Subject: Remote-controlled firefighting robot for garages and tunnels

Dear design office,

I buy equipment for a group of regional fire and rescue services. Underground garages and road tunnels are too hot and smoky to send crews into. We want a tracked robot that takes a charged hose in, throws water and shows us what is there. Our framework tender would call for about 120 a year. Price counts as much as performance, so please aim for the middle of the market.

The water cannon must deliver 40 L/s at 8 bar at the nozzle, as a solid jet or as fog. Our pumps hold 10 bar at the robot. Our DN65 hoses end in quick couplings on G2½ threads. The operator must be able to aim 80° to either side, and from 10° below level to 80° up. The robot must not tip or roll back under its own jet, even if power fails.

It has to pass 900 mm doors, and stay under 1.8 m long with a hose coupled, 1.5 m high for transport and 600 kg. It should drive at 1.4 m/s, climb a 25° ramp, mount a 100 mm kerb and pull 3.8 kN for short spells on a dry, level floor. One charge must cover 2 km of driving and two hours of standing with the water on.

We need a normal and a thermal picture, gas readings, and a view from 1.5 m above the floor, over parked cars. Expect spray from all sides (IP65), radiant heat and frost in store. One stop button must halt every movement. Two people must be able to change the battery without a hoist.

We assume a maker with the usual machine shop, foundry and moulding suppliers, fabrication, coating, electronics assembly and the ordinary trade catalogues.

Kind regards,
Equipment Procurement

## Design

**1. The jet sets the weight**

At 8 bar water leaves at √(2 × 800,000 / 1000) = 40 m/s, so 40 L/s pushes back with 40 × 40 = 1600 N. The nozzle's tilt axis stands 722 mm above the floor. A level jet therefore tips the robot about its last road wheels with 1600 × 0.722 = 1155 N·m. At 15° down the reaction also lifts the nose, and the moment is 1370 N·m.

A light aluminium hull is the obvious choice, and it loses. With the centre of mass an estimated 333 mm ahead of the last wheels, anything under 1370 / (9.81 × 0.333) = 420 kg tips. I budget 480 kg before ballast, which holds 1570 N·m; adding up the pieces comes nearer 520 kg.

The weight must lie forward, and it should do other work there. The bow is 12 mm S355 against 5 mm for the rest of the floor, the nose is ductile iron, the idlers are steel and the 42 kg battery sits in the bow.

The controller lets the jet use three quarters of the holding moment. Of 1570 N·m that is 1180, and a full jet 10° down takes 1310. So the front plate is ballast: 23 kg of steel, 65 mm thick and screwed to the bow. It lies 0.92 m ahead of the last wheels and adds 207 N·m. It stays behind the tracks' outline, so a kerb meets the tracks first.

**2. Tracks that carry the jet and cross a kerb**

Wheels alone would be simpler, but they share the load badly on rubble and hose. I use two 150 mm rubber tracks, 820 mm across, each on four sprung arms. The idler sits high, at 281 mm, so the track meets a kerb on a slope. A steel skid backs that slope.

A kerb under one rim of a twin wheel loads the nearer bearing with (47.5 + 25) / 50 = 1.45 times the wheel's load. At 3.3 kN a wheel that is 4.8 kN, against 6.55 kN for a 6204. The rear struts reach 7500 N against 3000 N for the others, because the jet leans on them.

**3. Drive, and holding still without power**

Each side has a 2 kW, 3000 rpm motor and a 25:1 right-angle reducer. The sprocket turns at 120 rpm and moves 11 × 72 mm a turn: 1.58 m/s.

- Rated torque is 147 N·m a side: 2 × 147 / 0.126 = 2.3 kN of pull. Peak is 295 N·m, or 4.7 kN.
- A 25° ramp asks 543 × 9.81 × sin 25° = 2.25 kN with the ballast, before rolling losses and hose.
- A 12 N·m spring-applied brake on each motor holds 2 × 12 × 25 / 0.126 = 4.8 kN at the tracks, three times the jet.

Motors bolted straight to the reducers would save two line shafts, but would put 23 kg 352 mm farther back and cost 78 N·m of holding moment. I hang them on a bulkhead amidships.

The sprocket's shaft has its own two 6009 bearings in a housing on the hull wall, so track tension stays out of the reducer.

**4. Water through two turning joints**

One inlet of 66 mm bore would carry 40 L/s at 11.7 m/s. Two hoses on two inlets halve that and quarter the loss; the full flow through a single hose is to be tested, but its check valve (loss factor about 2) and the entry to the box (1) alone take 3 × 0.68 = 2.0 bar. Both enter a stainless box, from which one DN80 pipe runs to the cannon. I allow 2 bar between coupling and nozzle, still to be tested.

The pipe rises through the pan joint, bends round the side and enters the nozzle through the tilt joint. The jet's line then crosses both axes, so its reaction does not turn either drive. What remains is seal drag and weight: even 20 kg at 150 mm is 29 N·m, against 2.7 × 64 × 0.4 = 69 N·m from the gear motor and worm.

A spur drive would be more efficient, but would need a brake. The worm's 4.1° lead angle locks at rest while friction stays above 0.07. Pan and tilt share spindle, gear case, worm and wheel. At 10 bar the water pushes each joint apart with 1.0 × π/4 × 76² = 4.5 kN, which the four-point bearings carry. With the jet 15° down, its line passes 261 mm from the lower pan bearing, so the upper one also takes 1600 × 261 / 44 = 9.5 kN; the supplier must confirm that rating.

**5. Jet, fog and shelter from heat**

A fixed cone in the nozzle's mouth leaves a ring 5.12 mm wide: π × 65.4 × 5.12 = 1052 mm², or 42.1 L/s before losses. At 4.95 mm it would pass 40.8, and the 3% that even a smooth nozzle loses would leave 39.6. A sleeve that slides 25 mm shapes the jet. Forward, it gathers a solid jet; back, its flare and teeth spread fog.

A valve feeds a spray hood that drops a curtain over the robot, and a sprinkler wets the bonnet.

**6. Seeing over cars inside the height limit**

A fixed mast at the required height would break the transport limit. A screw actuator lifts the camera and gas head by 450 mm, from 1.20 to 1.65 m. Its 500 N compares with about 160 N for the whole column. Another camera and the thermal imager ride on the nozzle and look where it points.

**7. Dry electrics under wet pipes**

A gasketed steel lid separates the hull from the pipework. The 48 V, 80 Ah battery feeds the drives through a 200 A fuse; a converter makes 24 V for the rest. Leads leave through sealed sockets, and each gland takes one cable. The monitor's two looms are at least 540 mm long, where full pan needs 460 mm.

The stop button has two contacts. One drops the main contactor and sets the brakes; the other cuts the four small drives. A pressure transmitter and a tilt sensor let the controller change to fog and raise the nozzle once the jet uses three quarters of the holding moment.

**Making 120 a year**

- Hull, covers and frames: laser-cut plate, few bends, then welded. The pivot pins' bores are finished after welding, in line through frame and boss.
- Front plate: flame-cut from 65 mm plate, then drilled.
- Wheels, pins, shafts and spindles: turned. Keeping fits in one chucking keeps them true.
- Arms, gear cases and small housings: milled. Arms have both faces alike, so one part serves left and right.
- Nose, outlet elbow and head housing: sand-cast, since their hollow shapes would waste solid stock. They need draft and machined seats.
- Upright and mast: sawn extrusions.
- Motors, reducers, struts, tracks, valves, bearings and sensors: bought.

**Assembly and service**

1. Weld, machine and paint the hull; screw on the front plate.
2. Fit reducers, shaft cartridges, line shafts and motors.
3. Fit the electrics trays and shaft guards; close the lid.
4. Add pipework, cover, deck and column.
5. Build the monitor outward from its pan joint.
6. Lower in the battery; close hatch, front deck and nose.
7. Hang arms, idlers and rollers. Fit the tracks with the idlers drawn back, then the outer wheel halves, and tension the tracks.

With the monitor panned aside, battery and main fuse come out from above once nose, front deck and hatch are off. The control board is a workshop job, with the cover lifted off.

**Check against the brief**

- Width: met, 820 mm with the nozzle ahead.
- Length with hose: met, 1.63 m.
- Height: met, 1.31 m over the antennas.
- Mass: open until weighed; the estimates, 503 to 543 kg with the ballast, leave at least 57 of the 600 kg.
- Hose connection: thread met, G2½. The DN65 quick couplings drawn are KYK65; please tell us your pattern, as others fit the same thread.
- Flow: to be tested, above all on a single hose; the ring leaves 5% for losses. On paper a single hose misses it: that needs a wider inlet and check valve, or your word that two hoses will do. A smooth nozzle loses about 3%: 42.1 × 0.97 = 40.8 L/s, at 38.8 m/s, which keeps the reaction within 1600 N. Trials set the baffle's final place.
- Aim: movement met, ±90° and −15° to 90°. The full jet 10° down is likely on level ground but not shown, as the centre of mass is estimated: with the front plate the weight holds 1570 + 207 = 1777 N·m, and three quarters of that, 1333, cover the 1310 of the jet. Without the plate the controller would change to fog somewhere between 1° and 7° down. On a slope that raises the nose it still changes before 10°. That stays open: it takes more ballast, or your answer on fog there. Less than 2% is to spare, so the measured centre of mass must set the plate's thickness.
- Tipping: met on level ground on the estimated centre of mass. Sideways, with the mass midway, the outer rims hold 503 × 9.81 × 0.395 = 1950 N·m, against 1360 from the jet 15° down. Without the front plate the margin would be gone on a slope of about 10° at 520 kg, and sooner at 480 kg; the plate puts that off by only about 3°. So the controller allows a solid jet only at a standstill, where the full 1600 N use under three quarters of the holding moment; the tracks stay still until the sleeve is back at fog.
- Holding without power: met by the brakes; grip to be tested. On a 25° ramp the weight and even fog's half reaction ask 2.25 + 0.8 = 3.05 kN, a grip of 0.63; if the wet tread can't give it, the tread must change.
- Speed: met, 1.58 m/s.
- Ramp: met for short climbs, on peak torque. Continuous margin is thin, and rolling losses and hose drag use it up.
- Kerb: to be tested.
- Pull: to be tested. The drive gives 4.7 kN, but at 503 kg a pull of 3.8 kN needs a grip of 0.77. At the towing eye, 245 mm up, it tips the robot with 930 N·m; at the hose couplings, 381 mm up, with 1450 of the 1777 N·m that the weight holds. Hard pulls belong on the eye, so a 10 kN textile sling must come with each robot; it isn't in the model yet. It ties both hoses to the eye, short enough to leave them slack at the couplings.
- Charge: met on paper. 2 km at full rated power and 80% efficiency takes 1.8 kWh, and two hours at the converter's full 360 W take 0.7, of 3.8 kWh.
- View: met, 1.65 m.
- Normal and thermal pictures, gas readings: met by the sensors fitted.
- Stop button: met at the robot, all six drives. A stop for the remote operator still has to be designed, and must open the same two circuits.
- Battery change: possible with the monitor panned aside; 42 kg with two grips, and three covers come off first. The lift isn't proven: 21 kg each, 300 mm inside the tracks' edges. It must be worked out for that reach, and the battery split if it is too heavy. A flat battery can't pan it, so the pan worm has a hexagon socket in its free end, and the cap over it a plugged hole. A 4 mm key winds the monitor aside by hand, 16 turns for 90°; the effort is to be tried.
- IP65, heat and frost: to be tested.
- Price: not costed.

Some parts are flameproof, but the robot as a whole is not certified for explosive gas.

Next:

1. Test the jet lock, and the sling's hold on charged hoses; no release without both.
2. Weigh the robot, find its centre of mass and set the front plate's thickness, and any further ballast, to suit, also before release.
3. Try the baffle and the hand-turned pan worm, before release too: the brief demands the full flow and the battery change.

design.py (build123d, millimetres) builds the pieces and their assembly, and ends with product, the parts list, where each made piece names the folder of its shop programs. Part 1 of 6:

FILE: design.py
"""Tracked firefighting robot with a remote water monitor and a camera lift. The nose points to -x; the left side is -y."""

import functools
import math

from build123d import *


SIDES = (-1, 1)
COARSE = {3: 0.5, 4: 0.7, 5: 0.8, 6: 1, 8: 1.25, 10: 1.5, 12: 1.75, 16: 2}
CLEAR = {3: 3.4, 4: 4.5, 5: 5.5, 6: 6.6, 8: 9, 10: 11, 12: 13.5, 16: 17.5}
LEAD_IN = 0.5  # chamfer at seats and shaft ends
SLIP = 0.04  # off a shaft that slides into its hole
PLAY = 0.1  # off a large spigot
TIGHT = 0.05  # on a shaft that is pressed in
KEYWAY_DEPTH = 3.3  # in a hub, by DIN 6885
SNUG = 0.03  # off a hole that a dowel or a bearing is pressed into
FLOAT = 0.1  # on the depth of a bearing's seat, so that clamping the inner rings puts no load on the balls
CHIP_ROOM = 2  # under a broached socket
WASHERS = {6: (6.4, 12, 1.6), 12: (13, 24, 2.5)}  # ISO 7089
BONDED_SEALS = {6: (6.7, 11, 1), 10: (10.7, 16, 1.5), "G1/4": (13.74, 20.57, 2.03)}
GASKET_T, GASKET_GAP = 1, 0.8  # flat rubber under the small housings, free and squeezed

# Hull
HULL_Y, SIDE_T, BOTTOM_T, BOTTOM_R = 232.5, 8, 5, 8
HULL_IN = HULL_Y - SIDE_T
HULL_FRONT, HULL_REAR, HULL_BOTTOM, HULL_TOP, TAIL_TOP = -526, 640, 135, 355, 316
BULKHEAD_X, BULKHEAD_T, CABLE_WAY, CABLE_WAY_Y, CABLE_WAY_Z = 66, 12, 70, 47, 250  # it carries the motors
# The weight lies forward, against the jet: a thick bow, an iron nose, steel idlers, and battery and motors ahead of the bulkhead
BOW_T, BOW_R, BOW_END = 12, 27, BULKHEAD_X + BULKHEAD_T
BOW_PROFILE = [(HULL_FRONT, HULL_TOP), (HULL_FRONT, 210), (-482, HULL_BOTTOM), (BOW_END, HULL_BOTTOM)]
HULL_PROFILE = [BOW_PROFILE[-1], (615, HULL_BOTTOM), (HULL_REAR, 180), (HULL_REAR, TAIL_TOP)]
FLOOR_Z, BOW_FLOOR_Z = HULL_BOTTOM + BOTTOM_T, HULL_BOTTOM + BOW_T
LID_T, FOAM_T, RIM_T = 4, 2.5, 8  # a sealed lid keeps the pipework out of the electrics
RIM_TOP = TAIL_TOP - LID_T - WASHERS[6][2]  # washers stop the lid when the foam is squeezed by a third
HATCH = (-482, 608, 195)  # front, rear and half width of the opening
LID_SCREWS = [(-498 + 160 * k, side * 213) for side in SIDES for k in range(8)] + [(x, side * 70) for x in (-501, 622) for side in SIDES]
BATTERY_X, BATTERY_WAY, COAMING_W, COAMING_T, WELD_LAND = -316, (308, 368), 22, 10, 6  # a raised hatch in the lid opens on battery and main fuse
COAMING_TOP = TAIL_TOP + COAMING_T
BATTERY_HATCH_TOP = COAMING_TOP + WASHERS[6][2] + LID_T
COAMING_SCREWS = [(BATTERY_X + u * (BATTERY_WAY[0] + COAMING_W) / 2, v * 65) for u in SIDES for v in SIDES] + [(BATTERY_X + x, v * (BATTERY_WAY[1] + COAMING_W) / 2) for x in (-150, 0, 150) for v in SIDES]
BREATHER, BURST_VENT = ((-230, -60), 32), ((-230, -130), 40)  # place and thread; they stand in that hatch, under the deck and out of the spray
BILGE_PLUG = (585, -50)  # in the lowest part of the floor
PAD, PAD_T = 36, 12  # tapped pads on the floor
PAD_TOP, BOW_PAD_TOP = FLOOR_Z + PAD_T, BOW_FLOOR_Z + PAD_T
TOW_Z, TOW_PAD, TOW_PAD_T = 245, 50, 40  # towing eye at the rear
PLATE_W, PLATE_H, PLATE_T, PLATE_Z = 436, 104, 65, 274  # the front plate is ballast, and stays behind the tracks' outline
PLATE_SCREWS, PLATE_SEAT = [(u * 190, v * 30) for u in SIDES for v in SIDES], 32

# Cover, nose and deck
COVER_T, COVER_R, COVER_FRONT, COVER_REAR, SKIRT_Z, COVER_TOP = 4, 5, -345, 480, 328, 468
SKIRT_GAP = 1  # cover and nose drop freely over the welded hull, and a shim fills the gap
SKIRT_IN = HULL_Y + SKIRT_GAP
COVER_Y = SKIRT_IN + COVER_T
COVER_PROFILE = [(COVER_Y, SKIRT_Z), (COVER_Y, COVER_TOP), (-COVER_Y, COVER_TOP), (-COVER_Y, SKIRT_Z)]
SKIRT_SCREW_Z = 341
SKIRT_SCREWS = [-260 + 90 * k for k in range(9)]  # a driver passes the roller posts and the idler
NOSE_SCREWS = [-440, -375]
NOSE_WALL, NOSE_FRONT, NOSE_Y, DRAFT = 10, -532, 238.5, 1.2
LAMP_Y, LAMP_Z, EYE_Z, DRIVE_CAMERA_Y, RANGER_Y = 100, 391, 380, 26, -28
NOSE_PORTS = [(LAMP_Y, LAMP_Z, 36), (-LAMP_Y, LAMP_Z, 36), (DRIVE_CAMERA_Y, EYE_Z, 33), (RANGER_Y, EYE_Z, 22)]  # y, z, thread
NOSE_SEAT_X = HULL_FRONT - SKIRT_GAP
NOSE_RELIEFS = [(NOSE_SEAT_X + 2.5, side * (SKIRT_IN - 2.5)) for side in SIDES]
PORT_SEAT_X, PORT_L = NOSE_FRONT + 2, 40
HUMP_FOOT, HUMP_TOP = (-527, 420), (-358, 474)
DECK_T, DECK_Y, DECK_REAR = 6, 226, 514
DECK_Z = COVER_TOP + DECK_T
DECK_SEAM, SEAM_GAP, BATTERY_BAY_Y = -145, 1, 206  # ahead of the monitor the deck is a plate of its own, and the cover is open under it
FRONT_DECK_SCREWS = [(x, side * 217) for x in (-325, -170) for side in SIDES]
MAIN_DECK_SCREWS = [(x, side * 200) for x in (-120, -10, 145) for side in SIDES] + [(300, 200), (440, 200), (250, -217), (460, -217)]
DECK_SCREWS = FRONT_DECK_SCREWS + MAIN_DECK_SCREWS
CLINCH_HOLE = 8.7  # self-clinching nut M6
DECK_GLANDS = {"monitor": (30, -92, 25), "cameras": (58, -72, 20), "pan motor": (182, 160, 16), "pan switch": (160, 100, 12)}  # x, y, thread; one cable in each
PLUG_HATCH, PLUG_HATCH_X, PLUG_HATCH_RIM, PLUG_HATCH_T = (160, 240), 285, 18, 2  # a hand reaches the looms' plugs through the deck
PLUG_HATCH_SCREWS = [(PLUG_HATCH_X + u * 89, v * 110) for u in SIDES for v in SIDES]
ANTENNAS = [(500, -186), (540, 190)]  # each stands outside an inlet pipe, with room for its plug
ANTENNA_D, ANTENNA_STUD, ANTENNA_EAR = 16, 22, 22  # type N bulkhead mount

# Tracks and wheels
TRACK_Y, TRACK_W, BAND, LUG, CORD, LINKS = 335, 150, 16, 12, 6, 40
HORN_H, HORN_IN, HORN_OUT, DRIVE_BAR = 28, 18, 32, 10  # the horns meet the wheels after 3 sideways, and pass the roller posts by 6
SINK = 0.3  # the wheels press this far into the rubber
WHEEL_D, IDLER_D, ROLLER_D = 124, 136, 80
WHEEL_Z = BAND + LUG + WHEEL_D / 2
RIM_IN, RIM_OUT = 35, 60  # each half of a twin wheel, from the middle of the track
IDLER = (-519, 281)
ROLLERS = [(-35, 385), (235, 385)]
SPROCKET, TEETH, ROOT_R, TIP_R, SPROCKET_T = (533, 222), 11, 110, 131, 20  # the cords run at 126: 72 from tooth to tooth
TRACK_BOW = (-376, 84, 300)  # the stiff rubber stands proud behind the idler: centre and radius
CAP_SCREW, CAP_T, WHEEL_CAP_PCD, ROLLER_CAP_PCD, PIVOT_CAP_PCD = 4, 4, 52, 40, 62
HUB_TOP, NUT_SEAT, AXLE_HEAD_T = 57, 41, 15  # the inner cap keeps the head within 1 of its seat
AXLE_RELIEF = (NUT_SEAT - 1, NUT_SEAT + 2)
AXLE_D, ROLLER_AXLE_D = 20, 15
WHEEL_AXLE, ROLLER_AXLE = (AXLE_D, 16, 30, 15, (8, 10)), (ROLLER_AXLE_D, 12, 24, 12, (6, 8))  # shank, thread, head, length of thread, key and depth of the socket
WHEEL_BEARING, ROLLER_BEARING = (AXLE_D, 47, 14), (ROLLER_AXLE_D, 32, 9)  # 6204 and 6002
TUBE_D, TUBE_END, TUBE_COLLAR = 55, 32, (59, 2.5)  # a tube through each arm sets the wheel's bearings 50 apart, and passes the horns by 6
WHEEL_BEARING_AT = TUBE_END - WHEEL_BEARING[2]

# Suspension
ARM_T, ARM_W, PIVOT_BOSS, WHEEL_BOSS, PIVOT_D, BUSH_D, BUSH_FLANGE, PIVOT_CAP_T = 30, 36, 41, 34, 25, 32, 2.4, 10
TRAILING_PIVOTS = [(-241 + 234 * k, 226) for k in range(3)]
LEADING_PIVOT = (-333, 187)
TRAILING_REACH = (137, WHEEL_Z - TRAILING_PIVOTS[0][1])
LEADING_REACH = (-97, WHEEL_Z - LEADING_PIVOT[1])
TRAILING_LEVER, LEADING_LEVER = (-15, 77), (-8, 59)
LEADING_STRUT_ANGLE = 195
TRAILING_NIPPLE, LEADING_NIPPLE, PIVOT_RING = 225, 315, (40, 3)  # where each boss takes grease, and the O-ring behind it
STRUT_L, STRUT_BODY, STRUT_IN, STRUT_PIN, TONGUE_T, TONGUE_R = 147, (34, 30), 9, 10, 12, 21  # closing by 9, a strut lets its wheel drop 15
STRUT_OUT, REAR_STRUT_OUT = 21, 17  # the rear arm stops 7 short of the sprocket's teeth
ANCHOR_D, ANCHOR_HEAD, PIVOT_HEAD, PIN_HEAD_T, PIN_SOCKET = 24, 32, 38, 4.4, (12, 10)
FRAME_T, FRAME_FACE = 15, 17.5  # the frame's face lies this far inside the middle of the track
PILOT_D, PILOT_L, PILOT_THREAD, FRAME_BOSS = 24, 35, 20, (44, 45)  # a pivot pin reaches through the frame into a welded boss
ANCHOR_END, PIVOT_END, PIN_RELIEF = -FRAME_T, -PILOT_L - PILOT_THREAD, 3
FRAME_Y = TRACK_Y - FRAME_FACE - FRAME_T / 2
OUTRIGGER = (80, 60, 4)
OUTRIGGERS = [(-340, 258), (-124, 240), (110, 240), (344, 240)]
FRAME_VENTS, FRAME_VENT_D = [(x, z - 16) for x, z in OUTRIGGERS], 8.5  # they vent and drain the outriggers
POST_W, POST_T, POST_SCREWS, POST_SEAT = 54, 24, [(-15, -47), (15, -47)], 12
TENSION, TAKE_UP, SLIDE_SCREWS, CARRIER_TAIL = 30, 10, (82, 115), 137  # the idler slides back to free the track, and forward as it stretches
JACK_X, JACK_T, JACK_L = -351, 20, 70
# A skid between the horns backs the climbing run; its places are measured from the idler, down the run and out toward it
CLIMB, SKID_T, SKID_FACE, FINGER_EDGE = 63.4, 25, 53, 26
SKID_OUTLINE = [(41, 0, 4), (38, 34, 6), (50, SKID_FACE, 20), (120, SKID_FACE, 20), (130, 42, 5), (119, 0, 4)]
SKID_SCREWS = [(52, 15), (110, 15)]

# Track drives, measured outward from the hull's side
SHAFT_D, SHAFT_END_D, DRIVE_BEARING = 45, 40, (45, 75, 16)  # 6009
DRIVE_BEARINGS_AT, BEARING_PRESS = (0, 40), 0.01  # k5
HOUSING_CLIP, CLIP_GROOVE_W = (78, 2.5), 2.65  # DIN 472, 75 x 2.5: it holds the bearings, whatever the wall's thickness
HOUSING_SPIGOT_L, REDUCER_SPIGOT_L = SIDE_T - 1, 4  # the screws clamp the wall even if it is rolled 0.5 thin
HOUSING_RING, HOUSING_GROOVE = (140, 2), (139.4, 144.8, 1.5)  # the O-ring lies outside the screws
HOUSING_SPIGOT, HOUSING_PCD, HOUSING_FLANGE_T, HOUSING_L = 90, 124, 12, 72
HUB_FROM, HUB_TO, HUB_D, HUB_PCD, HUB_FLANGE_T, HUB_WASHER_T = 76, 142, 70, 96, 12, 6
SPROCKET_AT = TRACK_Y - HULL_Y
DRIVE_KEY, DRIVE_KEYS_AT = (12, 8, 50), (-48, 109)  # DIN 6885 A
REDUCER, REDUCER_NECK, REDUCTION = 140, 115, 25
REDUCER_MID = -SIDE_T - REDUCER / 2
MOTOR_FLANGE, MOTOR_PCD, MOTOR_L, MOTOR_SHAFT_D, BRAKE_PCD, BRAKE_L, BRAKE_BORE = 130, 145, 175, 22, 90, 43, 19
MOTOR_SPIGOT, MOTOR_SHAFT_L, MOTOR_Y = 110, 50, HULL_Y + REDUCER_MID
LINE_SPAN = SPROCKET[0] - REDUCER_NECK - BULKHEAD_X  # from the motor's flange to the reducer's neck
LINE_HUB_R, GUARD_GAP, GUARD_T, GUARD_R, GUARD_LIP = 28, 5, 3, 4, 45  # a guard keeps the lid's leads off each line shaft
GUARD_HALF, GUARD_END_GAP = LINE_HUB_R + GUARD_GAP + GUARD_T, 3
GUARD_TOP, GUARD_FRONT, GUARD_REAR = SPROCKET[1] + GUARD_HALF, BOW_END + GUARD_END_GAP, BULKHEAD_X + LINE_SPAN - GUARD_END_GAP
GUARD_FOOT, GUARD_EAR, GUARD_ARCH = 32, 12, 12  # a foot's width, its rim round the screw, and the gap over the tray between the feet

# Pipework
PIPE_D, PIPE_WALL, BEND_R = 88.9, 3, 76.2  # DN80, short-radius weld elbows
INLET_D, INLET_WALL, INLET_Y, INLET_Z, INLET_DROOP, INLET_L = 76.1, 5, 120, 412, 4, 190  # the couplings clear the floor at the foot of a 30 degree ramp
G_2_1_2, G_3_4, G_1_2, G_1_4 = (75.18, 2.309), (26.44, 1.814), (20.96, 1.814), (13.16, 1.337)  # ISO 228 pipe threads: diameter and pitch
COLLECTOR, COLLECTOR_WALL, COLLECTOR_X, COLLECTOR_Z, COLLECTOR_Y, END_T = (80, 140), 8, 430, 390, 165, 12
COLLECTOR_SCREWS_Z, DRAIN_Y, DRAIN_Z = (360, 430), 40, 341
VALVE_AT, VALVE_L, CHECK_L, COUPLING_L, ENGAGE = 168, 105, 75, 90, 22
LEVER_L, LEVER_SECTION, LEVER_SEAT, LEVER_GRIP = 250, (24, 8), 60.2, 90  # both stems point to the right, so both levers swing up as they shut clockwise
TRANSMITTER_AT, TRANSMITTER_L = (140, 425), 62  # y and z, on the collector's front

# Swivel, the same for pan and tilt; z runs with the water, from the gear case's foot
PAN_X, PAN_BASE_H, PAN_TURN = -55, 15, 18  # the pan motor lies behind the pedestal
CASE_R, CASE_H, CASE_TOP, SPINDLE_TOP, FLANGE_T, FLANGE_NECK = 89, 56, 86, 94, 12, 6
FLANGE_L = FLANGE_T + FLANGE_NECK
CASE_SCREWS = [(x, y) for x in (-68, 68) for y in (-40, 40)]
CASE_SCREW_SEAT, WHEEL_ROOM, SPIGOT_D, SPIGOT_H, SEAL_D, WATER_D = 77, 138, 95, 3, 76, 65
SWIVEL_BEARING, SWIVEL_BEARINGS_AT = (80, 100, 10), (12, CASE_H)
SWIVEL_CLIP = (76.5, 6, 2.5)  # groove by DIN 471, wall and thickness; spread over the spindle it is 92 across, and passes the bore in the case's foot
MODULE, WHEEL_TEETH, WORM_PITCH_D, WORM_Z, WORM_L, FACE_W, BACKLASH = 2, 64, 28, 34, 44, 13, 0.4
WORM_Y = (MODULE * WHEEL_TEETH + WORM_PITCH_D) / 2
WORM_LEAD = math.pi * MODULE
WEB_W, WEB_R, RIM_BEVEL = 18, 61, 1.5  # the wheel is this wide up to the bevels of its rim
THROAT_R, THROAT_RISE = 15.5, 1.5  # the wheel's teeth wrap round the worm on this radius, and their tips rise this far toward its sides
LEAD_ANGLE = math.degrees(math.atan(MODULE / WORM_PITCH_D))
BARREL_X, WORM_BEARING, LANTERN_L, SET_SCREW_AT = 74, (15, 35, 11), 24, 86  # 6202
WORM_SHOULDER = BARREL_X - WORM_BEARING[2] - FLOAT / 2
BARREL_PLATE, BARREL_SCREWS = (52, 44), [(u * 21, v * 17) for u in SIDES for v in SIDES]
WORM_SOCKET, PLUG_BOSS = (4, 6), (16, 10)  # key and depth; diameter and height of the boss on the worm's cap
GEAR_MOTOR_D, GEAR_MOTOR_L, GEAR_MOTOR_PCD = 42, 131, 35
SWIVEL_KEY, SWIVEL_KEY_AT, NIPPLE_Y = (8, 7, 25), 39, 104  # DIN 6885 A
WHEEL_HUB_R, SWITCH_Z, SWITCH_SEAT, SWITCH_GAP, HOME = 50, 49, CASE_R - 1, 1, -30  # home: the nozzle level, and 30 degrees to the left
HOME_RELIEF, HOME_RELIEF_W, HOME_RELIEF_ARC, HOME_RELIEF_Z = 3.5, 10, 70, 44  # the hub is cut back all the way to one side of home
PAN_RANGE, TILT_RANGE, OVERRUN = (-90, 90), (-15, 90), 2  # the stops lie this far beyond the working ranges
STOP_PIN, STOP_R, STOP_PIN_AT = (6, 20), 56.5, 180  # a hardened dowel in the worm wheel meets two in the cover
WEEP_D, WEEP_Z, WEEP_AT = 5, 7, 20  # it points down on the tilt swivel
JUNCTION, JUNCTION_AT, JUNCTION_WALL, JUNCTION_STEP = (72, 74, 50), (5, 3), 5, 2.5
JUNCTION_SCREWS = [(u * 30, v * 31) for u in SIDES for v in SIDES]
JUNCTION_GLANDS = {"monitor": (90, -15, 25), "cameras": (90, 17, 20), "valve": (0, 12, 12), "nozzle camera": (0, -12, 12), "pattern": (180, 12, 12), "imager": (180, -12, 12),
                   "tilt switch": (270, 12, 12), "tilt motor": (270, -12, 12)}  # the side's direction, the place along it, the thread; one cable in each
LOOMS, LOOM_TIE, LOOM_TIE_WAY = (16, 13), (18, -100, 552), (-0.55, -0.35, 0.76)

# Monitor; along the jet, z runs from the tilt axis and x points up
TILT_X, TILT_Z, ELEVATION, CASE_LEAN, PORT_Y = -258, 722, 30, 20, 64
PAN_Z = DECK_Z + PAN_BASE_H
CROSS_Z = PAN_Z + SPINDLE_TOP + BEND_R
RETURN_Y = PORT_Y + SPINDLE_TOP + FLANGE_L
LINK_L = math.hypot(TILT_X - PAN_X, TILT_Z - CROSS_Z) - 2 * BEND_R
STAND_Y, SOCKET_TOP, SOLENOID_H, STAND_L = 104, 60, 70, 160
UNION_SEAT, UNION_H = 5, 16
HOOD_R, HOOD_LIP, HOOD_SEAT, HOOD_STUD, SPRAY_Z, SPRAY_HOLES = 35, 128, 137, 12, 132, 12
BALL_R, BARREL_R, ELBOW_FACE, ELBOW_FLANGE_T, YOKE_R, YOKE_T = 57, 52, 105, 12, 68, 40
YOKE_PCD, SOCKET_D, SPIDER_T, SPIGOT_L = 120, 80, 10, 12
NOZZLE_D, NOZZLE_BORE, NOZZLE_END, STEM_D, STEM_END, BAFFLE_SEAT, BAFFLE_END = 100, 68, 286, 16, 275.2, 285.2, 299.2
COLLAR_AT, SLEEVE_AT, SLEEVE_R, MOUTH_AT, MOUTH_R, PATTERN_STROKE = 215, 235, 62, 311, 76, 25
FOG_TEETH, FOG_GAP, FOG_DEPTH = 24, 10, 13  # the gaps go down to the flare
SLEEVE_BORE, SLEEVE_TAIL, SLEEVE_TAIL_D, SLEEVE_RING_AT = 100.4, 152, 107, 264
GUIDE_RING, GUIDE_RINGS_AT = (97.3, 100.3, 9.7), (180, 271)  # they lie as far apart as the actuator lies off the axis
COLLAR_PCD, COLLAR_EARS = 116, [(68, -24), (68, 24)]
ROLL, SADDLE_FOOT, SADDLE_TOP, SADDLE_W = -25, 70, 106, 50  # actuator and camera ride a little to the left
SADDLE_SCREWS, CAMERA_SCREWS, ROD_PIN_AT = [(-16, 128), (16, 128)], [(0, 5), (0, 65)], 134
ACTUATOR_AT, ACTUATOR_D, ACTUATOR_FROM, ACTUATOR_TO, ACTUATOR_ROD, ACTUATOR_FOOT, ACTUATOR_GLAND = 93, 50, 152, 276, 12, 16, 182
CAMERA_AT, CAMERA_D, CAMERA_FROM, CAMERA_TO, CAMERA_BAND = 147, 86, -52, 112, (-6, 8)
IMAGER_AT, IMAGER_W, IMAGER_L, IMAGER_ROOM, IMAGER_FLOOR = -140, 84, 52, 60, 12
IMAGER_SCREWS = [(u * 34, v * 34) for u in SIDES for v in SIDES]
IMAGER_CHAMFER, IMAGER_BEVEL = 8, 4
IMAGER_SIDE_SCREWS = [(0, 26)], [(-16, ELBOW_FACE + 26), (16, ELBOW_FACE + 26)]  # x and z, on the housing and on the yoke
CORE, CORE_LENS, CORE_PLUG, CORE_STANDOFF = (44, 44, 30), (38, 22), (12, 8), 25  # the cable runs straight from the gland to the plug on its back
CORE_SCREWS = [(u * 16, v * 16) for u in SIDES for v in SIDES]
BEZEL_D, BEZEL_T, BEZEL_SPIGOT, WINDOW_D, WINDOW_T = 70, 8, 56, 50, 4

# Camera column, from the middle of its foot
COLUMN_X, COLUMN_Y = 372, -186
COLUMN_HALF = [(-110, 11), (-54, 33), (34, 33), (108, 15)]
FOOT_H, FOOT_NOSE, UPRIGHT_TOP, GUIDE_T, CAP_H = 35, -182, 595, 11, 42
GUIDE_Z, CAP_Z = UPRIGHT_TOP + GASKET_GAP, UPRIGHT_TOP + GUIDE_T + 2
MAST_X, MAST, MAST_WALL, MAST_ROOM, MAST_FROM, MAST_SOCKET, LIFT = -25, 50, 3, 58, 52, 24, 450
COLUMN_SCREWS = [(x, side * 20) for x in (-63, 13) for side in SIDES]
LIFT_PINS, PEG_Z = (18, CAP_Z + 13), 13
WELL_DRAIN_X, WELL_DRAIN_D, GUTTER, WIPE = MAST_X - 23, 8, (10, 5), 0.3  # what passes the wiper runs out under the foot's nose
COIL_X, COIL_R, COIL_TURNS = 45, 18, 12
SHROUD_T, SHROUD_R, SHROUD_SCREW_X = 2, 4, 96
SHROUD_SCREWS_Z = [153 + 140 * k for k in range(4)]
SHROUD_WINDOWS_Z = [240 + 131 * k for k in range(3)]
NECK_X, NECK_D, NECK_H, NECK_PCD, HEAD_BASE_T, HEAD_H, HEAD_WALL = -69, 56, 14, 36, 8, 116, 8  # the head looks ahead, on a fixed neck
NECK_SCREW_SEAT = 18  # up from the cap's underside
HEAD_Z = CAP_Z + CAP_H + NECK_H + HEAD_BASE_T
HEAD_HALF = [(-165, 44), (-110, 62), (-18, 62), (66, 32)]
HEAD_SCREWS = [(x, side * y) for x, y in ((-160, 30), (-102, 57.5), (-26, 57.5), (21, 43), (61, 22)) for side in SIDES]
LENS_Z, BEACON_X, HEAD_GLAND_X, SNIFFER = 58, -60, 34, (-32, 26)
GAS_OUTLET = (-68, 42)  # in the head's floor
HEAD_CAMERA_SCREWS, GAS_SCREWS = [(-130, -18), (-130, 18)], [(-10, -24), (-10, 24)]

# Electrics
BATTERY, BATTERY_GRIP_Y, BATTERY_STEP = (300, 360, 155), 110, (130, 140, 82)  # its sockets and the main fuse lie in a step at its rear
STEP_X, STEP_Z = BATTERY_X + BATTERY[0] / 2 - BATTERY_STEP[0], BOW_PAD_TOP + BATTERY[2] - BATTERY_STEP[2]
BATTERY_SCREWS = [(BATTERY_X + u * 115, side * 162) for u in SIDES for side in SIDES]
BATTERY_SOCKETS, BATTERY_SOCKET_Z = {"plus": -50, "data": -14, "charge": 18, "minus": 50}, 298  # y and z
TRAY_T, TRAY_SCREWS, FUSE_TRAY_SCREWS = 4, [(x, side * 88) for x in (103, 420) for side in SIDES], [(x, side * 66) for x in (-140, 44) for side in SIDES]
TRAY_TOP, FUSE_TRAY_TOP = PAD_TOP + TRAY_T, BOW_PAD_TOP + TRAY_T
UNIT_EAR = 7
FUSE_TRAY_UNITS = {  # size, then the places on the tray
    "Charging diode": ((40, 24, 30), [(-92, 22)]),
    "Contactor": ((56, 52, 66), [(-12, -50)]),
    "Converter": ((54, 100, 34), [(-12, 32)]),
}
TRAY_UNITS = {
    "Motor driver": ((130, 95, 52), [(180, -52), (180, 52)]),
    "Stop relay": ((44, 32, 40), [(302, -92)]),
    "Radio": ((44, 100, 30), [(522, 0)]),
}
BATTERY_UNITS = {"Main fuse": ((56, 30, 36), [(-211, -48)])}
UNITS = FUSE_TRAY_UNITS | TRAY_UNITS | BATTERY_UNITS
BOARD, BOARD_X, BOARD_T, STANDOFF = (210, 110), 370, 1.6, 10
PLUG_H, BOARD_PLUGS = 10, {"monitor": (-56, -47), "pan motor": (-18, -47), "lift": (14, -47), "head": (48, -47), "cameras": (78, -47),
                           "left brake": (-78, 47), "right brake": (-58, 47), "contactor": (-38, 47), "drivers": (-18, 47), "pan switch": (12, 47), "nose": (34, 47), "pressure": (68, 47),
                           "supply": (-97, 14), "relay": (-97, -22), "relay coil": (-97, 34), "radio": (97, -22), "stop": (97, -2)}
BOARD_HOLES = [(x, side * 50) for x in (-100, 0, 100) for side in SIDES]
LID_SOCKETS = {  # thread in the lid, thread of the plug, and the places; each takes one cable
    "Loom": (25, 23, {"monitor": (230, -88), "cameras": (270, -88)}),
    "Lead": (16, 12, {"head": (342, -88), "nose": (230, 88), "pan switch": (308, 88), "pressure": (342, 88)}),
    "Hybrid": (16, 12, {"lift": (308, -88), "pan motor": (270, 88)}),
    "Antenna": (16, 16, {"command": (502, -32), "video": (502, 32)}),
}
SOCKET_UNDER, SOCKET_H, PLUG_GRIP, PLUG_TOP = 16, 18, 10, 56
PANEL_D, PANEL_DEVICES = 22, {"stop": (580, 0), "isolator": (530, 0), "charger": (588, 54), "charging fuse": (548, 54), "control fuse": (548, -54)}  # on the open tail

UP, DOWN = (Align.CENTER, Align.CENTER, Align.MIN), (Align.CENTER, Align.CENTER, Align.MAX)


def polar(radius, degrees, centre=(0, 0)):
    return centre[0] + radius * math.cos(math.radians(degrees)), centre[1] + radius * math.sin(math.radians(degrees))


def circle_of(pcd, count, start=0):
    return [polar(pcd / 2, start + 360 * k / count) for k in range(count)]


def moved(points, by):
    return [(x + by[0], y + by[1]) for x, y in points]


def turned(points, degrees):
    return [tuple(Vector(point).rotate(Axis.Z, degrees))[:2] for point in points]


def half_section(*corners):
    """The sketch of a turned shape. A corner is (radius, z), or (radius, z, chamfer)."""
    points = []
    for k, corner in enumerate(corners):
        here, neighbours = Vector(corner[:2]), (corners[k - 1], corners[(k + 1) % len(corners)])
        points += [here + (Vector(other[:2]) - here).normalized() * corner[2] for other in neighbours] if corner[2:] else [here]
    with BuildSketch(Plane.XZ) as section:
        Polygon(*points, align=None)
    return section.sketch


def outline(*corners, plane=Plane.XY):
    """A sketch with straight sides. A corner is (x, y), or (x, y, radius)."""
    with BuildSketch(plane) as shape:
        Polygon(*[corner[:2] for corner in corners], align=None)
        for corner in corners:
            if corner[2:]:
                fillet(shape.vertices().sort_by_distance(corner[:2])[0], corner[2])
    return shape.sketch


def beside(points, distance):
    """A polyline moved sideways, to its left."""
    ways = [(Vector(b) - Vector(a)).normalized() for a, b in zip(points, points[1:])]
    normals = [Vector(-way.Y, way.X) for way in [ways[0], *ways, ways[-1]]]
    return [tuple(Vector(p) + (a + b) * (distance / (1 + a.dot(b))))[:2] for p, a, b in zip(points, normals, normals[1:])]


def bent_section(points, thickness, radius, plane=Plane.XY):
    """The section of a bent sheet that lies to the left of the points."""
    other = beside(points, thickness)
    lefts = [(Vector(b) - Vector(a)).cross(Vector(c) - Vector(b)).Z > 0 for a, b, c in zip(points, points[1:], points[2:])]
    near = [(*p, radius + thickness if left else radius) for p, left in zip(points[1:], lefts)]
    far = [(*p, radius if left else radius + thickness) for p, left in zip(other[1:], lefts)]
    return outline(points[0], *near, points[-1], other[-1], *far[::-1], other[0], plane=plane)


def top(z):
    return Plane.XY.offset(z)


def underside(z):
    """A face that looks down; its y is the piece's -y."""
    return Plane((0, 0, z), x_dir=(1, 0, 0), z_dir=(0, 0, -1))


def holes(face, places, d, depth, sink=0, counter=None):
    """Holes into a face of the piece being built, with a 90 degree sink of that diameter or a counterbore (diameter, depth)."""
    mouth = [(counter[0] / 2, 0), (counter[0] / 2, -counter[1]), (d / 2, -counter[1])] if counter else [(sink / 2, 0), (d / 2, (d - sink) / 2)] if sink else [(d / 2, 0)]
    with BuildPart(mode=Mode.PRIVATE) as drill:
        revolve(half_section((0, 0), *mouth, (d / 2, -depth), (0, -depth)), Axis.Z)
    with Locations(*[face.location * Pos(*place) for place in places]):
        add(drill.part, mode=Mode.SUBTRACT)


def screw_holes(face, places, size, depth):
    """Holes for ISO 10642 countersunk screws."""
    holes(face, places, CLEAR[size], depth, sink=2.24 * size)


def seat(face, place, d, depth):
    """A bore with a lead-in."""
    holes(face, [place], d, depth, sink=d + 2 * LEAD_IN)


def key_socket(z, key, depth):
    """A broached hexagon on the axis of the piece being built; its pilot hole goes deeper, and takes the chips."""
    extrude(hexagon(key, z), -depth, mode=Mode.SUBTRACT)
    holes(top(z), [(0, 0)], key - 0.1, depth + CHIP_ROOM)


def faceted(corner, size, facets, inset):
    """A block cut by flat facets, each given as (point, outward normal) and moved in by inset."""
    with BuildPart(mode=Mode.PRIVATE) as block:
        with Locations(corner):
            Box(*size, align=Align.MIN)
        for point, normal in facets:
            split(bisect_by=Plane(point, z_dir=normal).offset(-inset), keep=Keep.BOTTOM)
    return block.part


def facet(a, b, c):
    """The facet through three points that looks upward."""
    normal = (Vector(b) - Vector(a)).cross(Vector(c) - Vector(a)).normalized()
    return a, tuple(normal if normal.Z > 0 else -normal)


def both_sides(*facets):
    return [((p[0], side * p[1], p[2]), (n[0], side * n[1], n[2])) for p, n in facets for side in SIDES]


# ---------------------------------------------------------------- standard parts

SOCKET_HEADS = {3: (5.5, 2.5), 4: (7, 3), 5: (8.5, 4), 6: (10, 5), 8: (13, 6), 10: (16, 8)}
BUTTON_HEADS = {4: (7.6, 2.2, 2.5), 6: (10.5, 3.3, 4)}
HEXAGONS = {12: (18, 7.5), 16: (24, 10)}


def hexagon(across, z):
    with BuildSketch(top(z)) as flats:
        RegularPolygon(across / 2, 6, major_radius=False)
    return flats.sketch


def make_socket_screw(d, length):
    head, key = SOCKET_HEADS[d]
    with BuildPart() as screw:
        revolve(half_section((0, -length), (d / 2, -length, d / 12), (d / 2, 0), (head / 2, 0), (head / 2, d, d / 10), (0, d)), Axis.Z)
        extrude(hexagon(key, d), -0.55 * d, mode=Mode.SUBTRACT)
    return screw.part


def make_countersunk_screw(d, length):
    with BuildPart() as screw:
        revolve(half_section((0, -length), (d / 2, -length, d / 10), (d / 2, -0.62 * d), (1.12 * d, 0), (0, 0)), Axis.Z)
        extrude(hexagon(0.63 * d, 0), -0.44 * d, mode=Mode.SUBTRACT)
    return screw.part


def make_button_screw(d, length):
    head, height, key = BUTTON_HEADS[d]
    with BuildPart() as screw:
        revolve(half_section((0, -length), (d / 2, -length, d / 10), (d / 2, 0), (head / 2, 0), (head / 2, 0.15 * height), (0.4 * head, 0.65 * height), (0.7 * key, height), (0, height)), Axis.Z)
        extrude(hexagon(key, height), -0.6 * height, mode=Mode.SUBTRACT)
    return screw.part


def make_hexagon_bolt(d, length):
    across, height = HEXAGONS[d]
    with BuildPart() as bolt:
        revolve(half_section((0, -length), (d / 2, -length, 0.6), (d / 2, 0), (0, 0)), Axis.Z)
        extrude(hexagon(across, 0), height)
    return bolt.part


def make_set_screw(d, length):
    with BuildPart() as screw:
        revolve(half_section((0, -length), (d / 2, -length, d / 8), (d / 2, 0), (0, 0)), Axis.Z)
        extrude(hexagon(d / 2, 0), -0.4 * d, mode=Mode.SUBTRACT)
    return screw.part


def make_nut(d, across, height):
    with BuildPart() as nut:
        extrude(hexagon(across, 0), height)
        Cylinder(d / 2, height, align=UP, mode=Mode.SUBTRACT)
    return nut.part


def make_clinch_nut():
    with BuildPart() as nut:
        revolve(half_section((3, -0.9), (CLINCH_HOLE / 2, -0.9), (CLINCH_HOLE / 2, 0), (5.5, 0), (5.5, 4), (3, 4)), Axis.Z)
    return nut.part


def make_drain_plug():
    """DIN 908, G1/4."""
    with BuildPart() as plug:
        revolve(half_section((0, -12), (G_1_4[0] / 2, -12, 0.8), (G_1_4[0] / 2, 0), (9, 0), (9, 3, 0.5), (0, 3)), Axis.Z)
        extrude(hexagon(6, 3), -7, mode=Mode.SUBTRACT)
    return plug.part


def make_bilge_plug():
    """DIN 906, R1/4; it lies flush."""
    with BuildPart() as plug:
        revolve(half_section((0, -10), (G_1_4[0] / 2, -10, 0.8), (G_1_4[0] / 2, 0), (0, 0)), Axis.Z)
        extrude(hexagon(7, 0), -5, mode=Mode.SUBTRACT)
    return plug.part


def make_vent(thread):
    """A membrane under a cap, which is slotted all round."""
    r = thread / 2
    with BuildPart() as vent:
        revolve(half_section((r - 3, -10), (r, -10, 0.8), (r, 0), (r + 2, 0), (r + 2, 14, 2), (0, 14), (0, 4), (r - 3, 4)), Axis.Z)
        extrude(hexagon(thread + 6, 0), 4)
        Cylinder(r - 3, 4, align=UP, mode=Mode.SUBTRACT)
        with Locations((0, 0, 7.5)):
            with PolarLocations(r + 2, 8):
                Box(6, 7, 3, mode=Mode.SUBTRACT)
    return vent.part


def make_dowel(d, length):
    with BuildPart() as pin:
        revolve(half_section((0, 0), (d / 2, 0, d / 10), (d / 2, length, d / 10), (0, length)), Axis.Z)
    return pin.part


def make_ring(bore, outside, width):
    with BuildPart() as ring:
        revolve(half_section((bore / 2, 0), (outside / 2, 0), (outside / 2, width), (bore / 2, width)), Axis.Z)
    return ring.part


def raceway(bore, outside, width, gap):
    """The corners of a bearing's inner raceway, or with a gap those of the balls that run in it."""
    land, depth = bore / 2 + 0.16 * (outside - bore) + gap, 0.05 * (outside - bore)
    return [(land, 0.3 * width), (land - depth, 0.4 * width), (land - depth, 0.6 * width), (land, 0.7 * width)]


def make_inner_ring(bore, outside, width):
    race = raceway(bore, outside, width, 0)
    with BuildPart() as ring:
        revolve(half_section((bore / 2, 0), (race[0][0], 0), *race, (race[0][0], width), (bore / 2, width)), Axis.Z)
    return ring.part


def make_outer_ring(bore, outside, width):
    """With the balls and seals, which lie a little below its sides."""
    balls, lip, r = raceway(bore, outside, width, 0.1), outside / 2 - 0.16 * (outside - bore), outside / 2
    with BuildPart() as ring:
        revolve(half_section((balls[0][0], 0.3), (lip, 0.3), (lip, 0), (r, 0), (r, width), (lip, width), (lip, width - 0.3), (balls[0][0], width - 0.3), *balls[::-1]), Axis.Z)
    return ring.part


def make_o_ring(bore, cord):
    with BuildPart() as ring:
        Torus((bore + cord) / 2, cord / 2)
    return ring.part


def make_shaft_seal(shaft, outside, width):
    """Type AS, with a dust lip; the open side is at z = 0."""
    r, case = shaft / 2, outside / 2
    with BuildPart() as seal:
        revolve(half_section((case, 0), (case, width, 0.6), (r + 1.5, width), (r, width - 0.5), (r + 1.5, width - 2), (r, 2), (r + 1.8, 0.4), (r + 3, 0.4), (r + 3, width - 2.2), (case - 2.2, width - 2.2), (case - 2.2, 0)), Axis.Z)
    return seal.part


def make_circlip():
    groove, wall, thickness = SWIVEL_CLIP
    with BuildPart() as clip:
        with BuildSketch():
            Circle(groove / 2 + wall)
            Circle(groove / 2, mode=Mode.SUBTRACT)
            with Locations((0, -(groove + wall) / 2)):
                Rectangle(9, 2 * wall, mode=Mode.SUBTRACT)
        extrude(amount=thickness)
    return clip.part


def make_bore_circlip():
    groove, thickness = HOUSING_CLIP
    with BuildPart() as clip:
        with BuildSketch():
            Circle(groove / 2)
            with Locations((0, -1.5)):
                Circle(groove / 2 - 5, mode=Mode.SUBTRACT)
            with Locations((0, -groove / 2)):
                Rectangle(14, 16, mode=Mode.SUBTRACT)
        extrude(amount=thickness)
    return clip.part


def make_key(width, height, length):
    """It lies along z, with its bottom on x = 0."""
    with BuildPart() as key:
        with BuildSketch(Plane.YZ):
            SlotOverall(length, width, rotation=90)
        extrude(amount=height)
    return key.part


def make_gland(d):
    across, bore = d + 4, d - 6
    with BuildPart() as gland:
        revolve(half_section((bore / 2, -7), (d / 2, -7), (d / 2, 0), (across / 2 - 0.5, 0), (across / 2 - 0.5, 22, 3), (bore / 2, 22)), Axis.Z)
        for z, height in ((0, 5), (7, 8)):
            extrude(hexagon(across, z), height)
        Cylinder(bore / 2, 22, align=UP, mode=Mode.SUBTRACT)
    return gland.part


def make_grease_nipple():
    with BuildPart() as nipple:
        revolve(half_section((0, -5), (3, -5), (3, 3), (2, 5), (2, 6), (3.2, 7.5), (2, 10), (0, 10)), Axis.Z)
        extrude(hexagon(7, 0), 3)
    return nipple.part


def make_cable_bush():
    """Its collar lines the hole in the cover under the deck."""
    with BuildPart() as bush:
        revolve(half_section((6, -COVER_T - 1), (11, -COVER_T - 1), (11, 0), (9.05, 0), (9.05, DECK_T - 0.5, 0.5), (6, DECK_T - 0.5)), Axis.Z)
    return bush.part


def make_bulkhead_grommet():
    r = CABLE_WAY / 2
    with BuildPart() as grommet:
        revolve(half_section((r - 3, -2), (r + 1, -2), (r + 1, 0), (r, 0), (r, BULKHEAD_T), (r + 1, BULKHEAD_T), (r + 1, BULKHEAD_T + 2), (r - 3, BULKHEAD_T + 2)), Axis.Z)
    return grommet.part


def make_socket(thread, barrel):
    """A sealed round socket that is screwed into the lid; the plug's ring screws onto its barrel."""
    with BuildPart() as socket:
        revolve(half_section((0, -SOCKET_UNDER), (thread / 2, -SOCKET_UNDER, 0.8), (thread / 2, 0), (barrel / 2, 0), (barrel / 2, SOCKET_H, LEAD_IN), (0, SOCKET_H)), Axis.Z)
        extrude(hexagon(thread + 4, 0), 4)
    return socket.part


def make_plug(barrel):
    r, ring = barrel / 2, SOCKET_H - PLUG_GRIP
    with BuildPart() as body:
        revolve(half_section((r, ring), (r + 2.5, ring, LEAD_IN), (r + 2.5, SOCKET_H + 6, LEAD_IN), (r + 1, SOCKET_H + 6), (r + 1, PLUG_TOP, 2), (0, PLUG_TOP), (0, SOCKET_H), (r, SOCKET_H)), Axis.Z)
    return body.part


def make_loom_tie():
    with BuildPart() as tie:
        with BuildSketch():
            SlotOverall(sum(LOOMS) + 2, LOOMS[0] + 2)
            SlotOverall(sum(LOOMS) + 1, LOOMS[0] + 1, mode=Mode.SUBTRACT)
        extrude(amount=4, both=True)
    return tie.part


def make_standoff(length):
    with BuildPart() as standoff:
        extrude(hexagon(5.5, 0), length)
        Cylinder(1.5, 6, align=DOWN)
        holes(top(length), [(0, 0)], 3, 7)
    return standoff.part


def make_eye_bolt():
    """DIN 580, M16."""
    with BuildPart() as eye:
        revolve(half_section((0, -27), (8, -27, 1), (8, 0), (17.5, 0), (17.5, 6), (11, 13), (0, 13)), Axis.Z)
        with Locations((0, 0, 30)):
            Torus(24.5, 7, rotation=(90, 0, 0))
    return eye.part


# ---------------------------------------------------------------- hull and covers


def make_bow():
    """It takes the rubble, and guards the battery."""
    with BuildPart() as bow:
        extrude(bent_section(BOW_PROFILE, BOW_T, BOW_R, Plane.XZ), HULL_IN, both=True)
        holes(Plane((HULL_FRONT, 0, PLATE_Z), x_dir=(0, -1, 0), z_dir=(-1, 0, 0)), PLATE_SCREWS, 8, 9)  # blind, so they let no water in
    return bow.part


def make_hull_bottom():
    with BuildPart() as bottom:
        extrude(bent_section(HULL_PROFILE, BOTTOM_T, BOTTOM_R, Plane.XZ), HULL_IN, both=True)
        holes(Plane.YZ.offset(HULL_REAR), [(0, TOW_Z)], CLEAR[16], BOTTOM_T)
        holes(top(FLOOR_Z), [BILGE_PLUG], G_1_4[0], BOTTOM_T)
    return bottom.part


def make_hull_side():
    corners = [BOW_PROFILE[0], *[(*p, BOW_R + BOW_T) for p in BOW_PROFILE[1:-1]], *[(*p, BOTTOM_R + BOTTOM_T) for p in HULL_PROFILE[1:-1]], HULL_PROFILE[-1],
               (COVER_REAR, TAIL_TOP, 8), (COVER_REAR, HULL_TOP, 4)]
    with BuildPart() as side:
        extrude(outline(*corners), SIDE_T / 2, both=True)
        face = top(SIDE_T / 2)
        holes(face, [SPROCKET], HOUSING_SPIGOT, SIDE_T)
        holes(face, moved(circle_of(HOUSING_PCD, 6), SPROCKET), CLEAR[10], SIDE_T)
        holes(face, [(x, SKIRT_SCREW_Z) for x in NOSE_SCREWS + SKIRT_SCREWS], 6, SIDE_T)
    return side.part


def hatch_frame(gap):
    """The outline that rim and gasket share, that far inside the hull's walls."""
    front, rear = HULL_FRONT + BOW_T + gap, HULL_REAR - BOTTOM_T - gap
    with BuildSketch() as frame:
        with Locations(((front + rear) / 2, 0)):
            RectangleRounded(rear - front, 2 * (HULL_IN - gap), 3)
        with Locations(((HATCH[0] + HATCH[1]) / 2, 0)):
            RectangleRounded(HATCH[1] - HATCH[0], 2 * HATCH[2], 10, mode=Mode.SUBTRACT)
    return frame.sketch


def make_hull_rim():
    with BuildPart() as rim:
        extrude(hatch_frame(0), -RIM_T)
        holes(top(0), LID_SCREWS, 6, RIM_T)
    return rim.part


def make_lid_gasket():
    with BuildPart() as gasket:
        extrude(hatch_frame(2), FOAM_T)
        holes(top(FOAM_T), LID_SCREWS, WASHERS[6][1] + 0.5, FOAM_T)
    return gasket.part


def battery_way(margin, z=0):
    """The opening that the battery passes, grown by a margin."""
    with BuildSketch(top(z)) as shape:
        with Locations((BATTERY_X, 0)):
            RectangleRounded(BATTERY_WAY[0] + 2 * margin, BATTERY_WAY[1] + 2 * margin, 6 + margin / 2)
    return shape.sketch


def make_coaming():
    """It is welded all round from below; it stiffens the lid, and lifts the hatch's gasket out of standing water."""
    with BuildPart() as coaming:
        extrude(battery_way(COAMING_W), COAMING_T)
        extrude(battery_way(0), COAMING_T, mode=Mode.SUBTRACT)
        holes(top(COAMING_T), COAMING_SCREWS, 6, COAMING_T)
    return coaming.part


def make_hatch_gasket():
    with BuildPart() as gasket:
        extrude(battery_way(COAMING_W), FOAM_T)
        extrude(battery_way(0), FOAM_T, mode=Mode.SUBTRACT)
        holes(top(FOAM_T), COAMING_SCREWS, WASHERS[6][1] + 0.5, FOAM_T)
    return gasket.part


def make_battery_hatch():
    with BuildPart() as hatch:
        extrude(battery_way(COAMING_W), -LID_T)
        holes(top(0), COAMING_SCREWS, CLEAR[6], LID_T)
        for place, thread in (BREATHER, BURST_VENT):
            holes(top(0), [place], thread, LID_T)
    return hatch.part


def make_hull_lid():
    with BuildPart() as lid:
        with BuildSketch():
            with Locations(((HULL_FRONT + BOW_T + HULL_REAR - BOTTOM_T) / 2, 0)):
                RectangleRounded(HULL_REAR - HULL_FRONT - BOW_T - BOTTOM_T - 3, 2 * HULL_IN - 3, 6)
        extrude(amount=-LID_T)
        extrude(battery_way(WELD_LAND), -LID_T, mode=Mode.SUBTRACT)
        holes(top(0), LID_SCREWS, CLEAR[6], LID_T)
        holes(top(0), PANEL_DEVICES.values(), PANEL_D + 0.3, LID_T)  # 22 mm panel devices
        for thread, _, places in LID_SOCKETS.values():
            holes(top(0), places.values(), thread, LID_T)
    return lid.part

def make_bulkhead():
    low, high = BOW_FLOOR_Z, RIM_TOP - RIM_T
    motors = [(side * MOTOR_Y, SPROCKET[1]) for side in SIDES]
    with BuildPart() as bulkhead:
        extrude(outline((12 - HULL_IN, low), (HULL_IN - 12, low), (HULL_IN, low + 12), (HULL_IN, high - 12), (HULL_IN - 12, high), (12 - HULL_IN, high), (-HULL_IN, high - 12), (-HULL_IN, low + 12)), BULKHEAD_T)
        holes(top(BULKHEAD_T), [(side * CABLE_WAY_Y, CABLE_WAY_Z) for side in SIDES], CABLE_WAY, BULKHEAD_T)
        holes(top(BULKHEAD_T), motors, MOTOR_SPIGOT + 0.4, BULKHEAD_T)
        holes(top(BULKHEAD_T), [place for motor in motors for place in moved(circle_of(MOTOR_PCD, 4, 45), motor)], 8, BULKHEAD_T)
    return bulkhead.part


def make_floor_pad():
    with BuildPart() as pad:
        with BuildSketch():
            RectangleRounded(PAD, PAD, 4)
        extrude(amount=PAD_T)
        holes(top(PAD_T), [(0, 0)], 8, PAD_T)
    return pad.part


def make_tow_pad():
    """It is welded all round to the inside of the hull; its hole is blind, and lets no water in."""
    with BuildPart() as pad:
        Box(TOW_PAD, TOW_PAD, TOW_PAD_T, align=DOWN)
        holes(top(0), [(0, 0)], 16, 30)
    return pad.part


def make_outrigger():
    width, height, wall = OUTRIGGER
    with BuildPart() as tube:
        with BuildSketch():
            RectangleRounded(width, height, 2 * wall)
            RectangleRounded(width - 2 * wall, height - 2 * wall, wall, mode=Mode.SUBTRACT)
        extrude(amount=FRAME_Y - FRAME_T / 2 - HULL_Y)
    return tube.part


def stations():
    """For each swing arm, front to rear: its pivot, its wheel, its lever's pin, and the anchor of its strut."""
    found = []
    for pivot, reach, lever, angle in [(LEADING_PIVOT, LEADING_REACH, LEADING_LEVER, LEADING_STRUT_ANGLE)] + [(p, TRAILING_REACH, TRAILING_LEVER, 0) for p in TRAILING_PIVOTS]:
        wheel, pin = moved([reach, lever], pivot)
        found.append(dict(pivot=pivot, wheel=wheel, pin=pin, anchor=polar(STRUT_L, angle, pin), angle=angle))
    return found


STATIONS = stations()
PILOTED = [station["pivot"] for station in STATIONS] + [STATIONS[-1]["anchor"]]  # the strong rear strut hangs on a pivot pin too
STUDDED = [station["anchor"] for station in STATIONS[:-1]]


def on_climb(*places):
    """Places or corners beside the climbing run, in the side view."""
    return [(*polar(out, -CLIMB - 90, polar(down, -CLIMB, IDLER)), *radius) for down, out, *radius in places]


def make_track_frame():
    """The dark beam inside each track, with an upstand for each roller post and a finger for the front strut and the skid."""
    upstands = [corner for x, _ in ROLLERS[::-1] for corner in ((x + 42, 322, 6), (x + 34, 352, 6), (x - 34, 352, 6), (x - 42, 322, 6))]
    tail = [(396, 192, 15), (396, 332, 15), (330, 332, 20), (310, 322, 20)]
    finger = on_climb((40, FINGER_EDGE, 10), (121, FINGER_EDGE, 10), (121, -4, 20))
    front = [(-300, 322, 20), (-330, 303, 20), (-458, 303, 10), (-458, 252, 10), *finger, (-410, 190, 20), (-360, 152, 20), (-305, 152, 20), (-270, 192, 20)]
    with BuildPart() as frame:
        extrude(outline(*tail, *upstands, *front), FRAME_T / 2, both=True)
        face = top(FRAME_T / 2)
        holes(face, PILOTED, PILOT_D, FRAME_T)
        holes(face, STUDDED, 16, FRAME_T)
        holes(face, [(IDLER[0] + x, IDLER[1]) for x in SLIDE_SCREWS], 12, FRAME_T)
        holes(face, on_climb(*SKID_SCREWS), 10, FRAME_T)
        holes(face, [place for roller in ROLLERS for place in moved(POST_SCREWS, roller)], 8, FRAME_T)
        holes(face, FRAME_VENTS, FRAME_VENT_D, FRAME_T)
    return frame.part


def make_frame_boss():
    """It is welded to the back of the frame at z = 0, and bored in line with it; the pin's shoulder seats on the floor of the bore."""
    (d, length), floor = FRAME_BOSS, FRAME_T - PILOT_L
    with BuildPart() as boss:
        revolve(half_section((PILOT_D / 2, 0), (d / 2, 0), (d / 2, -length, 1), (8, -length), (8, floor), (PILOT_D / 2, floor)), Axis.Z)
    return boss.part


def make_track_skid():
    """A kerb presses the track's drive bars onto it, while the horns are still 9 clear of the frame."""
    with BuildPart() as skid:
        extrude(outline(*on_climb(*SKID_OUTLINE)), SKID_T / 2, both=True)
        holes(top(SKID_T / 2), [STATIONS[0]["anchor"]], STRUT_BODY[0] + 6, SKID_T)
        holes(top(SKID_T / 2), on_climb(*SKID_SCREWS), CLEAR[10], SKID_T)
    return skid.part


def make_skirt_shim():
    """It slides up round the skirt screws; its thickness is picked to suit the hull."""
    screws = NOSE_SCREWS + SKIRT_SCREWS
    front, rear = screws[0] - 15, screws[-1] + 15
    with BuildPart() as shim:
        with BuildSketch():
            add(outline((front, SKIRT_Z, 2), (rear, SKIRT_Z, 2), (rear, HULL_TOP - 3, 2), (front, HULL_TOP - 3, 2)))
            with Locations(*[(x, HULL_TOP) for x in screws]):
                SlotCenterToCenter(2 * (HULL_TOP - SKIRT_SCREW_Z), 8, rotation=90, mode=Mode.SUBTRACT)
        extrude(amount=SKIRT_GAP / 2, both=True)
    return shim.part


def make_front_plate():
    with BuildPart() as plate:
        with BuildSketch():
            RectangleRounded(PLATE_W, PLATE_H, 2)
        extrude(amount=PLATE_T)
        holes(top(PLATE_T), PLATE_SCREWS, CLEAR[8], PLATE_T, counter=(14, PLATE_T - PLATE_SEAT))
    return plate.part


def make_cover():
    with BuildPart() as cover:
        extrude(bent_section(COVER_PROFILE, COVER_T, COVER_R, Plane.YZ.offset(COVER_FRONT)), COVER_REAR - COVER_FRONT)
        bay = [(COVER_FRONT, BATTERY_BAY_Y), (DECK_SEAM + 6, BATTERY_BAY_Y, 10)]
        opening = [*[(x, -y, *radius) for x, y, *radius in bay], (DECK_SEAM + 6, -165, 10), (385, -165, 30), (385, 176, 30), (DECK_SEAM + 6, 176, 10), *bay[::-1]]
        extrude(outline(*opening, plane=top(COVER_TOP)), -COVER_T, mode=Mode.SUBTRACT)
        holes(top(COVER_TOP), DECK_SCREWS, CLINCH_HOLE, COVER_T)
        holes(top(COVER_TOP), [(COLUMN_X + x, COLUMN_Y) for x in (COIL_X, MAST_X)], 28, COVER_T)
        holes(Plane.XZ.offset(COVER_Y), [(x, SKIRT_SCREW_Z) for x in SKIRT_SCREWS], CLEAR[6], 2 * COVER_Y)
    return cover.part
